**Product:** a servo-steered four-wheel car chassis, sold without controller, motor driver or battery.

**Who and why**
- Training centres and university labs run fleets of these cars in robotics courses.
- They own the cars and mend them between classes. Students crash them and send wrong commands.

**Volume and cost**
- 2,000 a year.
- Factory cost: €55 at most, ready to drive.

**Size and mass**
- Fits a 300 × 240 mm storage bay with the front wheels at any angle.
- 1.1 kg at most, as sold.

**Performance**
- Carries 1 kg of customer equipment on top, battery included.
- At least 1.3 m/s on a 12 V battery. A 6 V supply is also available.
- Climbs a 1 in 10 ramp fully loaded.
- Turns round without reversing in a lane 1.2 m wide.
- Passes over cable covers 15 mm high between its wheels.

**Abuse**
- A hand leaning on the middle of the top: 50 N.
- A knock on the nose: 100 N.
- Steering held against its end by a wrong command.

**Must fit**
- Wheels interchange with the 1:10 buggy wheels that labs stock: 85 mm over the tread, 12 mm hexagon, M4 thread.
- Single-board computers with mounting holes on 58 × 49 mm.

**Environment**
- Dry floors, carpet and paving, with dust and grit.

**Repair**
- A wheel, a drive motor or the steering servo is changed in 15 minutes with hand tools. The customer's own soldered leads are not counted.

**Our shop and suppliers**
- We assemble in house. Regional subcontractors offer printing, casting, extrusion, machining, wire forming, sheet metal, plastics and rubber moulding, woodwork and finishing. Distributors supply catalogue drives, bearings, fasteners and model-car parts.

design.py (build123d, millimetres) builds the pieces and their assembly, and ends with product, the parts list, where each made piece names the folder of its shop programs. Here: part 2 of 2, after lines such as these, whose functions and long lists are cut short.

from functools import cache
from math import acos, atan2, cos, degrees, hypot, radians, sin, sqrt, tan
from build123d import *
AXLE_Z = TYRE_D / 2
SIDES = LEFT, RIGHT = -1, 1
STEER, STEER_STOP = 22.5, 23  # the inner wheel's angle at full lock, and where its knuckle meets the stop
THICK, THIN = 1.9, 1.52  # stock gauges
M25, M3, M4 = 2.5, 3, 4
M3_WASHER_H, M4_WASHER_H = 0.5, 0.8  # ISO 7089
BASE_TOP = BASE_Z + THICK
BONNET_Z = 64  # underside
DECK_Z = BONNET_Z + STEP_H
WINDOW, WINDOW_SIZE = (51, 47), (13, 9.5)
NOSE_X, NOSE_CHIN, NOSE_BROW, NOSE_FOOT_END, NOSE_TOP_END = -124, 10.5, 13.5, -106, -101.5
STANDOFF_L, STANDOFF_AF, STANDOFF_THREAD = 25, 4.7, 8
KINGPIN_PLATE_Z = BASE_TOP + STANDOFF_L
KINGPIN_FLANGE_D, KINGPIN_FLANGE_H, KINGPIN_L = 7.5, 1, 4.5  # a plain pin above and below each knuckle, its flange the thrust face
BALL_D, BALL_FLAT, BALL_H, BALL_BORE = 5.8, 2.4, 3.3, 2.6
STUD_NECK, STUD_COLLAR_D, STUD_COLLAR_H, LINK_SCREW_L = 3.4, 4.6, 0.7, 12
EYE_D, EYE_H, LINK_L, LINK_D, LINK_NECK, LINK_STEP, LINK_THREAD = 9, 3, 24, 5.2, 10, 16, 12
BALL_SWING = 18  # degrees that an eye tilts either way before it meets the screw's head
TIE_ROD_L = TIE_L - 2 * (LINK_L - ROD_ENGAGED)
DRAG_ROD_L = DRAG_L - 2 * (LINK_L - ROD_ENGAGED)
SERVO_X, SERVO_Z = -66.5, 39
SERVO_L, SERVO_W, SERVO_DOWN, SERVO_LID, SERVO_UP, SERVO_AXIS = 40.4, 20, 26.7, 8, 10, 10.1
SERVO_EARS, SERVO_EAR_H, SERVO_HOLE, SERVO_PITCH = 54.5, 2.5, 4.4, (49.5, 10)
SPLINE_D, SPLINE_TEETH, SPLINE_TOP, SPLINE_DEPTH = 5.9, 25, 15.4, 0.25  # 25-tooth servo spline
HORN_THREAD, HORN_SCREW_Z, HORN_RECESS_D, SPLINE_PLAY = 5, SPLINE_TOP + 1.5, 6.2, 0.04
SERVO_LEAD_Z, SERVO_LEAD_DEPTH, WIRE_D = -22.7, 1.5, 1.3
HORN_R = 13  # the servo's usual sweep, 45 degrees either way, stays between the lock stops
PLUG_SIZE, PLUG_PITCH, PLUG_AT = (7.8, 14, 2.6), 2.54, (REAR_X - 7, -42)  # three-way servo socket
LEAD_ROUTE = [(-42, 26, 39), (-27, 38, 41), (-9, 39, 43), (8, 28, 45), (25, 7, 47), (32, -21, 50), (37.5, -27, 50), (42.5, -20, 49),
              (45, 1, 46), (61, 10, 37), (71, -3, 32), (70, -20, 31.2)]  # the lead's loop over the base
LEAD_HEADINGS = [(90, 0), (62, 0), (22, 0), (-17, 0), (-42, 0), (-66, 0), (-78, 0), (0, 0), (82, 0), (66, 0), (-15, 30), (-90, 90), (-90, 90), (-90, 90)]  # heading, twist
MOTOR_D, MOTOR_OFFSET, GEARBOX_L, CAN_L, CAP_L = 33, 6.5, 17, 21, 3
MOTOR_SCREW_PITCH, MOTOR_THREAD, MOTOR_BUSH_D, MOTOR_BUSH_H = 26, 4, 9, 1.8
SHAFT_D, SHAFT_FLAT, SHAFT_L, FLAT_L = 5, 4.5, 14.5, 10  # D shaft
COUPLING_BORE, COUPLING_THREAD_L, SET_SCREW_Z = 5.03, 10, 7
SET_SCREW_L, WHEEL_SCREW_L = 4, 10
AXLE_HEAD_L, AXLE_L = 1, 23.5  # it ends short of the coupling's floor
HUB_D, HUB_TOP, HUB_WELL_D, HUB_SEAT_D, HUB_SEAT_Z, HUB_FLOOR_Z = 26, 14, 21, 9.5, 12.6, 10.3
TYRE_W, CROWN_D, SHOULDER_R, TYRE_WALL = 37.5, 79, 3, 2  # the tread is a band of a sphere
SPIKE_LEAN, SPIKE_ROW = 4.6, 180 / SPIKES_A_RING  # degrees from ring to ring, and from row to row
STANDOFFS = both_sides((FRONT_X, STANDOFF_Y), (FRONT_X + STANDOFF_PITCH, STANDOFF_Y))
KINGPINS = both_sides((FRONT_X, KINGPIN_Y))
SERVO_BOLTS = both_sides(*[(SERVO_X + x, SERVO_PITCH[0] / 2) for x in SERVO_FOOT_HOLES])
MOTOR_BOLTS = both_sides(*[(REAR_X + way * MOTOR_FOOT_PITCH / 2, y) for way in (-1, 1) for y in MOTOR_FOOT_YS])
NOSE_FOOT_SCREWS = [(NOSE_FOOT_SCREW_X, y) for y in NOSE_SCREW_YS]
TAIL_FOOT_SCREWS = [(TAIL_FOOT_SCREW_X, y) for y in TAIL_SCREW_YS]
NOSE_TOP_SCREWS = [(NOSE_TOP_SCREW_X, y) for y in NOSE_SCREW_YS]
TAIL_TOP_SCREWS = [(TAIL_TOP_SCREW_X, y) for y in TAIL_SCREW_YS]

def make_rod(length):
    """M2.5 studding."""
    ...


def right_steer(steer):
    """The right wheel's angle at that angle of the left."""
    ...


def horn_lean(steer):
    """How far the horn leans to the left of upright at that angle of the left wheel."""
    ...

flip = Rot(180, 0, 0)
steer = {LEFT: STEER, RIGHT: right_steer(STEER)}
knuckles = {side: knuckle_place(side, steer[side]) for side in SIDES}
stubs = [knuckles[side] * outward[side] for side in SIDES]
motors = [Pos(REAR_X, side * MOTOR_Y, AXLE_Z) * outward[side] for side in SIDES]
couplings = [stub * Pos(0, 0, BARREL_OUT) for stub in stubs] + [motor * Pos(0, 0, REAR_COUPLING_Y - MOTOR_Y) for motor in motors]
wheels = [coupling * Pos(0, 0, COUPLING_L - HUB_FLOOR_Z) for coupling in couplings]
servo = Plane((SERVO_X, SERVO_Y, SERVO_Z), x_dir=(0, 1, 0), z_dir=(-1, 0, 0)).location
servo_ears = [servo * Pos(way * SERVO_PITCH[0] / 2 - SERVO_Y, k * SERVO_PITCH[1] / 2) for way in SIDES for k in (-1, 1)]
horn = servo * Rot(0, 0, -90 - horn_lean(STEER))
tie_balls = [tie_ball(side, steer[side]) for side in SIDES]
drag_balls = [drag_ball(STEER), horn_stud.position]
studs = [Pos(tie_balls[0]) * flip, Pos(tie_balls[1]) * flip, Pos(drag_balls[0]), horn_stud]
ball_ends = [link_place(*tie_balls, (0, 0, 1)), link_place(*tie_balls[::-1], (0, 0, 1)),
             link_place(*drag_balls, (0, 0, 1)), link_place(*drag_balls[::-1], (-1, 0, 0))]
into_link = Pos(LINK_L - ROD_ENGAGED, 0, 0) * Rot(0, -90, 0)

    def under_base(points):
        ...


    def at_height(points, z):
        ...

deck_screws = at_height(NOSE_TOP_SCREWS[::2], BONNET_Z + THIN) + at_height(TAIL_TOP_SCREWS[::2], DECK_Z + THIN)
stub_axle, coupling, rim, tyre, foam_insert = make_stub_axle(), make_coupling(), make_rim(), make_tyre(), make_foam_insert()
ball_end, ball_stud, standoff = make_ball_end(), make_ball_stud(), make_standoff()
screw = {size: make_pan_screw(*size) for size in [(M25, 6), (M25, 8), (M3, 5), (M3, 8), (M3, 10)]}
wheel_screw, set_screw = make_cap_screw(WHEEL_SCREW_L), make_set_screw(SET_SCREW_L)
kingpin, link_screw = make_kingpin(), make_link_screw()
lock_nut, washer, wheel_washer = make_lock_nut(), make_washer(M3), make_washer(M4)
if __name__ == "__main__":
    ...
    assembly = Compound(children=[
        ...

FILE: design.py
        *[place * ball_end for place in ball_ends],  # Ball end
        *[place * ball_stud for place in studs],  # Ball stud
        *[place * Pos(0, 0, BALL_FLAT) * link_screw for place in studs],  # Link screw
        ball_ends[0] * into_link * make_rod(TIE_ROD_L),  # Tie rod-1
        ball_ends[2] * into_link * make_rod(DRAG_ROD_L),  # Drag rod-1
        *[place * coupling for place in couplings],  # Coupling
        *[place * Pos(0, SHAFT_FLAT - SHAFT_D / 2 + SET_SCREW_L, SET_SCREW_Z) * Rot(-90, 0, 0) * set_screw for place in couplings],  # Set screw
        *[place * rim for place in wheels],  # Rim
        *[place * foam_insert for place in wheels],  # Foam insert
        *[place * Rot(0, 0, SPIKE_ROW / 2) * tyre for place in wheels],  # Tyre
        *[place * Pos(0, 0, HUB_SEAT_Z) * wheel_washer for place in wheels],  # Wheel washer
        *[place * Pos(0, 0, HUB_SEAT_Z + M4_WASHER_H) * wheel_screw for place in wheels],  # Wheel screw
        *[place * screw[M3, 8] for place in under_base(STANDOFFS) + at_height(STANDOFFS, KINGPIN_PLATE_Z + THICK)],  # Standoff screw
        *[place * kingpin for place in at_height(KINGPINS, BASE_TOP) + [top * flip for top in at_height(KINGPINS, KINGPIN_PLATE_Z)]],  # Kingpin
        *[place * screw[M25, 6] for place in under_base(KINGPINS)],  # Lower kingpin screw
        *[place * screw[M25, 6] for place in at_height(KINGPINS, KINGPIN_PLATE_Z + THICK)],  # Upper kingpin screw
        *[place * screw[M3, 8] for place in under_base(SERVO_BOLTS + MOTOR_BOLTS)],  # Bracket screw
        *[place * lock_nut for place in at_height(SERVO_BOLTS, BASE_TOP + THIN) + at_height(MOTOR_BOLTS, BASE_TOP + THICK)],  # Bracket nut
        *[place * Pos(0, 0, -THIN) * flip * screw[M3, 10] for place in servo_ears],  # Servo screw
        *[place * Pos(0, 0, SERVO_EAR_H) * washer for place in servo_ears],  # Servo washer
        *[place * Pos(0, 0, SERVO_EAR_H + M3_WASHER_H) * Rot(0, 0, 30) * lock_nut for place in servo_ears],  # Servo nut
        horn * Pos(0, 0, HORN_SCREW_Z) * screw[M3, 5],  # Horn screw-1
        *[place * Pos(way * MOTOR_SCREW_PITCH / 2, MOTOR_OFFSET, THICK) * screw[M3, 5] for place in motors for way in (-1, 1)],  # Motor screw
        *[place * screw[M25, 8] for place in under_base(NOSE_FOOT_SCREWS + TAIL_FOOT_SCREWS)],  # Bumper screw
        *[place * screw[M25, 6] for place in deck_screws],  # Deck screw
    ])

    def copies(name, *numbers):
        return [f"{name}-{n}" for n in numbers]

    def way_of(place, x=0, y=0, z=0):
        return list((place * Pos(x, y, z)).position - place.position)

    def put(names, way=None, travel=None):
        return {"put": names, **({"from": list(way), "travel": travel} if way else {})}

    def thread(male, d, pitch, start, end):
        return {"male": male, "d": d, "pitch": pitch, "from": list(start), "to": list(end)}

    def wire(k, colour):
        """One of the three wires of the servo's flat lead: on edge at the servo, lying flat at its socket."""
        end = (PLUG_AT[0], PLUG_AT[1] + PLUG_SIZE[1] / 2, BASE_TOP + THICK + PLUG_SIZE[2] / 2)
        route = [(SERVO_X - SERVO_LEAD_Z, SERVO_L / 2 - SERVO_LEAD_DEPTH, SERVO_Z), *LEAD_ROUTE, end]
        points = []
        for (x, y, z), (heading, roll) in zip(route, LEAD_HEADINGS):
            lay = Pos(x, y, z) * Rot(0, 0, heading) * Rot(roll, 0, 0)
            points.append(["frame", list((lay * Pos(0, 0, k * WIRE_D)).position), way_of(lay, x=1)])
        return {"d": WIRE_D, "finish": colour, "through": points}

    straight, right_lock = (round(horn_lean(STEER) - horn_lean(angle)) for angle in (0, -steer[RIGHT]))  # of the servo, from left lock
    at_stop = {LEFT: (-right_steer(STEER_STOP), STEER_STOP), RIGHT: (-STEER_STOP, right_steer(STEER_STOP))}  # each wheel's angle at the right and the left stop
    kingpin_range = {side: [round(angle - steer[side], 1) for angle in at_stop[side]] for side in SIDES}
    above, below, ahead, behind = (0, 0, 1), (0, 0, -1), (-1, 0, 0), (1, 0, 0)
    wheel_names = ["front left wheel", "front right wheel", "rear left wheel", "rear right wheel"]
    hands = {1: "Left", 2: "Right"}
    SERVO = "hobby servo MG996R, standard 55 g, metal gears, 6 V, 1 N m"
    MOTOR = "gear motor 33GB-520, 12 V, 350 rpm, 0.1 N m"
    LINK = f"ball link M2.5 x {LINK_L}, nylon, with hollow {BALL_D} ball stud"
    LOCKED = "nylon patch"  # a locking patch on the thread, DIN 267-28
    frame_screw = {"bought": f"ISO7045 M3x8 {LOCKED}"}  # one screw for standoffs and brackets
    plate_screw = {"bought": f"ISO7045 M2.5x6 A2-70 {LOCKED}", "finish": "stainless steel"}  # and one for kingpins and deck
    sheet = {"material": "aluminium 5052-H32", "finish": "aluminium"}
    nylon = {"material": "PA6-GF30", "finish": "black plastic"}

    product = {
        "name": "Servo-steered four-wheel car chassis",
        "yearly": 2000,
        "pieces": {
            "Base plate": {"folder": "base_plate", **sheet},
            "Deck": {"folder": "deck", **sheet},
            "Front bumper": {"folder": "front_bumper", **sheet,
                             "threads": [thread(False, M25, 0.45, (x, y, z), (x, y, z + THIN)) for holes, z in ((NOSE_FOOT_SCREWS, BASE_TOP), (NOSE_TOP_SCREWS, BONNET_Z - THIN)) for x, y in holes]},
            "Rear bumper": {"folder": "rear_bumper", **sheet,
                            "threads": [thread(False, M25, 0.45, (x, y, z), (x, y, z + THIN)) for holes, z in ((TAIL_FOOT_SCREWS, BASE_TOP), (TAIL_TOP_SCREWS, DECK_Z - THIN)) for x, y in holes]},
            "Kingpin plate": {"folder": "kingpin_plate", **sheet},
            "Servo bracket": {"folder": "servo_bracket", "material": "mild steel S235", "finish": "black paint"},
            "Motor bracket": {"folder": "motor_bracket", **sheet},
            "Left knuckle": {"folder": "left_knuckle", **nylon},
            "Right knuckle": {"folder": "right_knuckle", **nylon},
            "Stub axle": {"folder": "stub_axle", "material": "stainless steel 303", "finish": "stainless steel"},
            "Coupling": {"folder": "coupling", "material": "brass C360", "finish": "brass"},
            "Kingpin": {"folder": "kingpin", "material": "stainless steel 303", "finish": "stainless steel",
                        "threads": [thread(False, M25, 0.45, (0, 0, 0), (0, 0, KINGPIN_L))]},
            "Rim": {"folder": "rim", "material": "ABS", "finish": "#d0102e paint"},
            "Tyre": {"folder": "tyre", "material": "rubber NR", "finish": "black rubber"},
            "Foam insert": {"folder": "foam_insert", "material": "foam", "finish": "dark grey foam"},
            "Servo case": {"bought": SERVO, "material": "pa6, glass-filled", "finish": "black plastic", "grams": 52},
            "Servo output": {"bought": SERVO, "material": "brass", "finish": "brass", "grams": 1.2,
                             "threads": [thread(False, M3, 0.5, (0, 0, SPLINE_TOP), (0, 0, SPLINE_TOP - HORN_THREAD))]},
            "Servo horn": {"bought": f"servo horn, 25 teeth, one arm of {HORN_R}, heavy duty", "material": "pa6, glass-filled", "finish": "black plastic", "grams": 1.2},
            "Servo plug": {"bought": "servo lead socket, 3 ways, 2.54 mm, keyed, 3 A", "material": "pa6", "finish": "black plastic", "grams": 0.5},
            "Motor body": {"bought": MOTOR, "material": "steel", "finish": "zinc steel", "grams": 92,
                           "threads": [thread(False, M3, 0.5, (x, MOTOR_OFFSET, 0), (x, MOTOR_OFFSET, -MOTOR_THREAD)) for x in (-MOTOR_SCREW_PITCH / 2, MOTOR_SCREW_PITCH / 2)]},
            "Motor cap": {"bought": MOTOR, "material": "pa6", "finish": "black plastic", "grams": 4},
            "Motor tag": {"bought": MOTOR, "material": "brass", "finish": "brass", "grams": 0.05},
            "Motor shaft": {"bought": MOTOR, "material": "steel", "finish": "steel", "grams": 3.5},
            "Ball end": {"bought": LINK, "material": "pa6", "finish": "black plastic", "grams": 0.55,
                         "threads": [thread(False, M25, 0.45, (LINK_L, 0, 0), (LINK_L - LINK_THREAD, 0, 0))]},
            "Ball stud": {"bought": LINK, "material": "steel", "finish": "chrome", "grams": 0.6},
            "Link screw": {"bought": f"TAPPING 2.5x{LINK_SCREW_L}"},
            "Tie rod": {"bought": f"ROD M2.5x{TIE_ROD_L:g}"},
            "Drag rod": {"bought": f"ROD M2.5x{DRAG_ROD_L:g}"},
            "Standoff": {"bought": "hexagon standoff M3 x 25, female-female, 4.7 across flats, brass", "material": "brass", "finish": "brass", "grams": 3.1,
                         "threads": [thread(False, M3, 0.5, (0, 0, z), (0, 0, z + way * STANDOFF_THREAD)) for z, way in ((0, 1), (STANDOFF_L, -1))]},
            "Bearing outer ring": {"bought": "BEARING 685"},
            "Bearing inner ring": {"bought": "BEARING 685"},
            "Set screw": {"bought": f"ISO4026 M3x{SET_SCREW_L} {LOCKED}"},
            "Wheel screw": {"bought": f"ISO4762 M4x{WHEEL_SCREW_L} {LOCKED}", "finish": "zinc steel"},  # 0.5 N m over the patch's drag: 13 MPa on the ABS
            "Wheel washer": {"bought": "ISO7089 M4"},
            "Standoff screw": {**frame_screw},
            "Lower kingpin screw": {**plate_screw},
            "Upper kingpin screw": {**plate_screw},
            "Bracket screw": {**frame_screw},
            "Bracket nut": {"bought": "ISO10511 M3"},
            "Servo screw": {"bought": "ISO7045 M3x10"},
            "Servo washer": {"bought": "ISO7089 M3"},
            "Servo nut": {"bought": "ISO10511 M3"},
            "Horn screw": {"bought": f"ISO7045 M3x5 {LOCKED}"},
            "Motor screw": {"bought": f"ISO7045 M3x5 {LOCKED}"},
            "Bumper screw": {"bought": f"ISO7045 M2.5x8 {LOCKED}"},  # tightened to 0.3 N m (600 N), like the deck screws
            "Deck screw": {**plate_screw},
        },
        "bodies": {
            "frame": ["Base plate-1"],
            "horn": ["Servo output-1", "Servo horn-1", "Horn screw-1", "Ball stud-4", "Link screw-4"],
            "drag link": ["Drag rod-1", *copies("Ball end", 3, 4)],
            "left knuckle": ["Left knuckle-1", *copies("Bearing outer ring", 1, 2), *copies("Ball stud", 1, 3), *copies("Link screw", 1, 3)],
            "tie rod": ["Tie rod-1", *copies("Ball end", 1, 2)],
            "right knuckle": ["Right knuckle-1", *copies("Bearing outer ring", 3, 4), "Ball stud-2", "Link screw-2"],
            **{name: [f"{piece}-{n}" for piece in ("Coupling", "Set screw", "Rim", "Foam insert", "Tyre", "Wheel washer", "Wheel screw")]
               + ([f"Stub axle-{n}", *copies("Bearing inner ring", 2 * n - 1, 2 * n)] if n <= 2 else [f"Motor shaft-{n - 2}"])
               for n, name in enumerate(wheel_names, 1)},
        },
        "joins": [
            *[[f"Tyre-{n}", f"Rim-{n}", "glue"] for n in (1, 2, 3, 4)],
            # Both rings are only push fits: the shoulder, the axle's head and the coupling hold them
            *[[f"Bearing outer ring-{n}", f"{hands[(n + 1) // 2]} knuckle-1", "press"] for n in (1, 2, 3, 4)],
            *[[f"Bearing inner ring-{n}", f"Stub axle-{(n + 1) // 2}", "press"] for n in (1, 2, 3, 4)],
            ["Servo plug-1", "Motor bracket-1", "rests"],  # it is crimped to the servo's lead, which is all that holds it
        ],
        "joints": [
            {"name": "steering", "type": "hinge", "on": "frame", "moves": "horn", "at": list(servo.position), "axis": [-1, 0, 0],
             "range": [0, right_lock]},  # from lock to lock; a degree further on, a knuckle meets its stop
            {"name": "drag link", "type": "ball", "on": "horn", "moves": "drag link", "at": list(drag_balls[1]), "axis": [-1, 0, 0], "range": [-BALL_SWING, BALL_SWING]},
            *[{"name": f"{hand.lower()} kingpin", "type": "hinge", "on": "frame", "moves": f"{hand.lower()} knuckle",
               "at": list(knuckles[side].position), "axis": [0, 0, 1], "range": kingpin_range[side]} for side, hand in zip(SIDES, hands.values())],
            {"name": "tie rod", "type": "ball", "on": "left knuckle", "moves": "tie rod", "at": list(tie_balls[0]), "axis": [0, 0, 1], "range": [-BALL_SWING, BALL_SWING]},
            *[{"name": name, "type": "hinge", "on": carrier, "moves": name, "at": list(place.position), "axis": way_of(place, z=-side)}
              for name, carrier, place, side in zip(wheel_names, ("left knuckle", "right knuckle", "frame", "frame"), wheels, SIDES * 2)],
        ],
        "stops": [
            {"joint": "left kingpin", "at": kingpin_range[LEFT][1], "between": ["Left knuckle-1", "Standoff-3"]},
            {"joint": "right kingpin", "at": kingpin_range[RIGHT][0], "between": ["Right knuckle-1", "Standoff-4"]},
        ],
        "loops": [
            {"type": "ball", "between": ["drag link", "left knuckle"], "at": list(drag_balls[0]), "axis": [0, 0, 1]},
            {"type": "ball", "between": ["tie rod", "right knuckle"], "at": list(tie_balls[1]), "axis": [0, 0, 1]},
        ],
        "drives": [
            {"joint": "steering", "by": ["Servo case-1", "Servo output-1"], "rated": 0.33, "peak": 1, "speed": 350},
            *[{"joint": name, "by": [f"Motor body-{n}", f"Motor shaft-{n}"], "rated": 0.1, "peak": 0.4, "speed": 2100} for n, name in enumerate(wheel_names[2:], 1)],
        ],
        "rolls": {"along": [-1, 0, 0], "wheels": [[name, f"Tyre-{n}"] for n, name in enumerate(wheel_names, 1)]},
        "tools": [{"on": "Deck-1", "at": [WINDOW[0], 0, DECK_Z + THIN], "payload_kg": 1}],
        "carries": [{"on": ["Deck-1"], "newtons": 10}],
        # The chassis is sold without controller and battery; its wiring ends where the buyer's begins.
        # Servo rail, 6 V, 2 A at stall: from the buyer's controller through the keyed socket, red (+) and brown (-); orange carries the 50 Hz pulse.
        # Motor rail, 12 V, 2 A a motor at stall: from the buyer's two H-bridges to each motor's pair of solder tags.
        # Switch and fuse (5 A, slow) belong in the buyer's battery lead.
        "cables": [wire(-1, "brown plastic"), wire(0, "red plastic"), wire(1, "orange plastic")],
        "order": [
            *[{"group": f"wheel {n}", "steps": [
                put([f"Tyre-{n}"]),
                put([f"Foam insert-{n}"], way_of(place, z=-1), TYRE_W + 2),
                put([f"Rim-{n}"], way_of(place, z=1), TYRE_W + 2)]} for n, place in enumerate(wheels, 1)],
            *[{"group": f"wheel screw {n}", "steps": [
                put([f"Wheel screw-{n}"]),
                put([f"Wheel washer-{n}"], way_of(place, z=-1), WHEEL_SCREW_L + 2)]} for n, place in enumerate(wheels, 1)],
            # A stepped anvil backs the axle's head and the inboard bearing's outer ring, so none of the three pushes goes through the balls:
            # the inboard bearing by its inner ring, the knuckle over that bearing, and the outboard bearing by a sleeve on both its rings
            *[{"group": f"hub {n}", "steps": [
                put([f"Stub axle-{n}"]),
                put([f"Bearing outer ring-{2 * n - 1}", f"Bearing inner ring-{2 * n - 1}"], way_of(place, z=1), AXLE_L + 2),
                put([f"{hands[n]} knuckle-1"], way_of(place, z=1), 40),
                put([f"Bearing outer ring-{2 * n}", f"Bearing inner ring-{2 * n}"], way_of(place, z=1), 20),
                put([f"Coupling-{n}"], way_of(place, z=1), 20),
                put([f"Set screw-{n}"], above, 15)]} for n, place in enumerate(stubs, 1)],
            *[{"group": name, "steps": [
                put([rod]),
                *[put([f"Ball end-{n}", f"Ball stud-{n}"], way_of(ball_ends[n - 1], x=-1), 15) for n in ends]]}
              for name, rod, ends in (("tie link", "Tie rod-1", (1, 2)), ("drag link", "Drag rod-1", (3, 4)))],
            # The servo is held at its pulse for left lock while the horn goes on to the nearest tooth; the drag link's length takes up the rest
            {"group": "servo", "steps": [
                put(["Servo case-1", "Servo output-1"]),
                put(["Servo horn-1"], ahead, 15),
                put(["Horn screw-1"], ahead, 15),
                put(copies("Servo bracket", 1, 2), behind, 30),
                put(copies("Servo screw", 1, 2, 3, 4), behind, 40),
                put(copies("Servo washer", 1, 2, 3, 4), ahead, 20),
                put(copies("Servo nut", 1, 2, 3, 4), ahead, 20)]},
            *[{"group": f"upper kingpin {n}", "steps": [
                put([f"Kingpin plate-{n}"]),
                put([f"Kingpin-{n + 2}"], below, 10),
                put([f"Upper kingpin screw-{n}"], above, 15)]} for n in (1, 2)],
            *[{"group": f"drive {n}", "steps": [
                put([f"Motor body-{n}", f"Motor cap-{n}", *copies("Motor tag", 2 * n - 1, 2 * n), f"Motor shaft-{n}"])]} for n in (1, 2)],
            put(["Base plate-1"]),
            put(copies("Motor bracket", 1, 2), above, 10),
            put(copies("Bracket screw", *range(5, 13)), below, 15),
            put(copies("Bracket nut", *range(5, 13)), above, 45),
            *[step for n, place in enumerate(motors, 1) for step in (
                {"put": [f"@drive {n}"], "path": [way_of(place, z=-SHAFT_L - 2), [0, 0, 45]]},
                put(copies("Motor screw", 2 * n - 1, 2 * n), way_of(place, z=1), 20),
                put([f"Coupling-{n + 2}"], way_of(place, z=1), 20),
                put([f"Set screw-{n + 2}"], above, 30))],
            put(["@servo"], above, 45),
            put(copies("Bracket screw", 1, 2, 3, 4), below, 15),
            put(copies("Bracket nut", 1, 2, 3, 4), above, 45),
            *[step for n in (1, 2) for step in (
                put([f"Kingpin-{n}"], above, 45),
                put([f"Lower kingpin screw-{n}"], below, 15))],
            put(copies("Standoff", 1, 2, 3, 4), above, 45),
            put(copies("Standoff screw", 1, 2, 3, 4), below, 15),
            *[step for n in (1, 2) for step in (
                put([f"@hub {n}"], above, 45),
                put([f"@upper kingpin {n}"], above, 20),
                put(copies("Standoff screw", n + 4, n + 6), above, 25))],
            put(["@tie link"], ahead, 30),
            put(copies("Link screw", 1, 2), below, 20),
            put(["@drag link"], above, 30),
            put(["Link screw-3"], above, 25),
            put(["Link screw-4"], ahead, 40),
            {"put": ["Servo plug-1"], "path": [[0, -PLUG_AT[1], 0], [0, 0, 45]]},
            put(["Front bumper-1"], ahead, 30),
            put(["Rear bumper-1"], behind, 30),
            put(copies("Bumper screw", 1, 2, 3, 4, 5, 6), below, 15),
            *[step for n, place in enumerate(wheels, 1) for step in (
                put([f"@wheel {n}"], way_of(place, z=1), 40),
                put([f"@wheel screw {n}"], way_of(place, z=1), 30))],
            put(["Deck-1"], above, 30),
            put(copies("Deck screw", 1, 2, 3, 4), above, 25),
        ],
        "show": [
            {"move": {"steering": straight}, "seconds": 0.8},
            {"move": {"roll": 270}, "seconds": 1.5},
            {"move": {"steering": right_lock}, "seconds": 0.8},
            {"move": {"steering": straight}, "seconds": 0.6},
            {"move": {"roll": 0}, "seconds": 1.5},
            {"move": {"steering": 0}, "seconds": 0.8},
        ],
        "spec": {
            "grams": 970,
            "volts": 12,
            "work": [{"drive": "steering", "by": "motor", "out": "left kingpin", "travel": 50, "newtons": 150, "rated": 330}],  # N mm, steering at a standstill
            "loads": [{"joint": "steering", "newton_metres": 1}, *[{"joint": name, "newton_metres": 0.4} for name in wheel_names[2:]],  # stalled drives
                      {"on": "Deck-1", "newtons": 50, "way": list(below), "at": [0, 0, DECK_Z + THIN]},  # a hand on the deck
                      {"on": "Front bumper-1", "newtons": 100, "way": list(behind), "at": [NOSE_X, 0, AXLE_Z]}],  # a knock on the nose
        },
    }
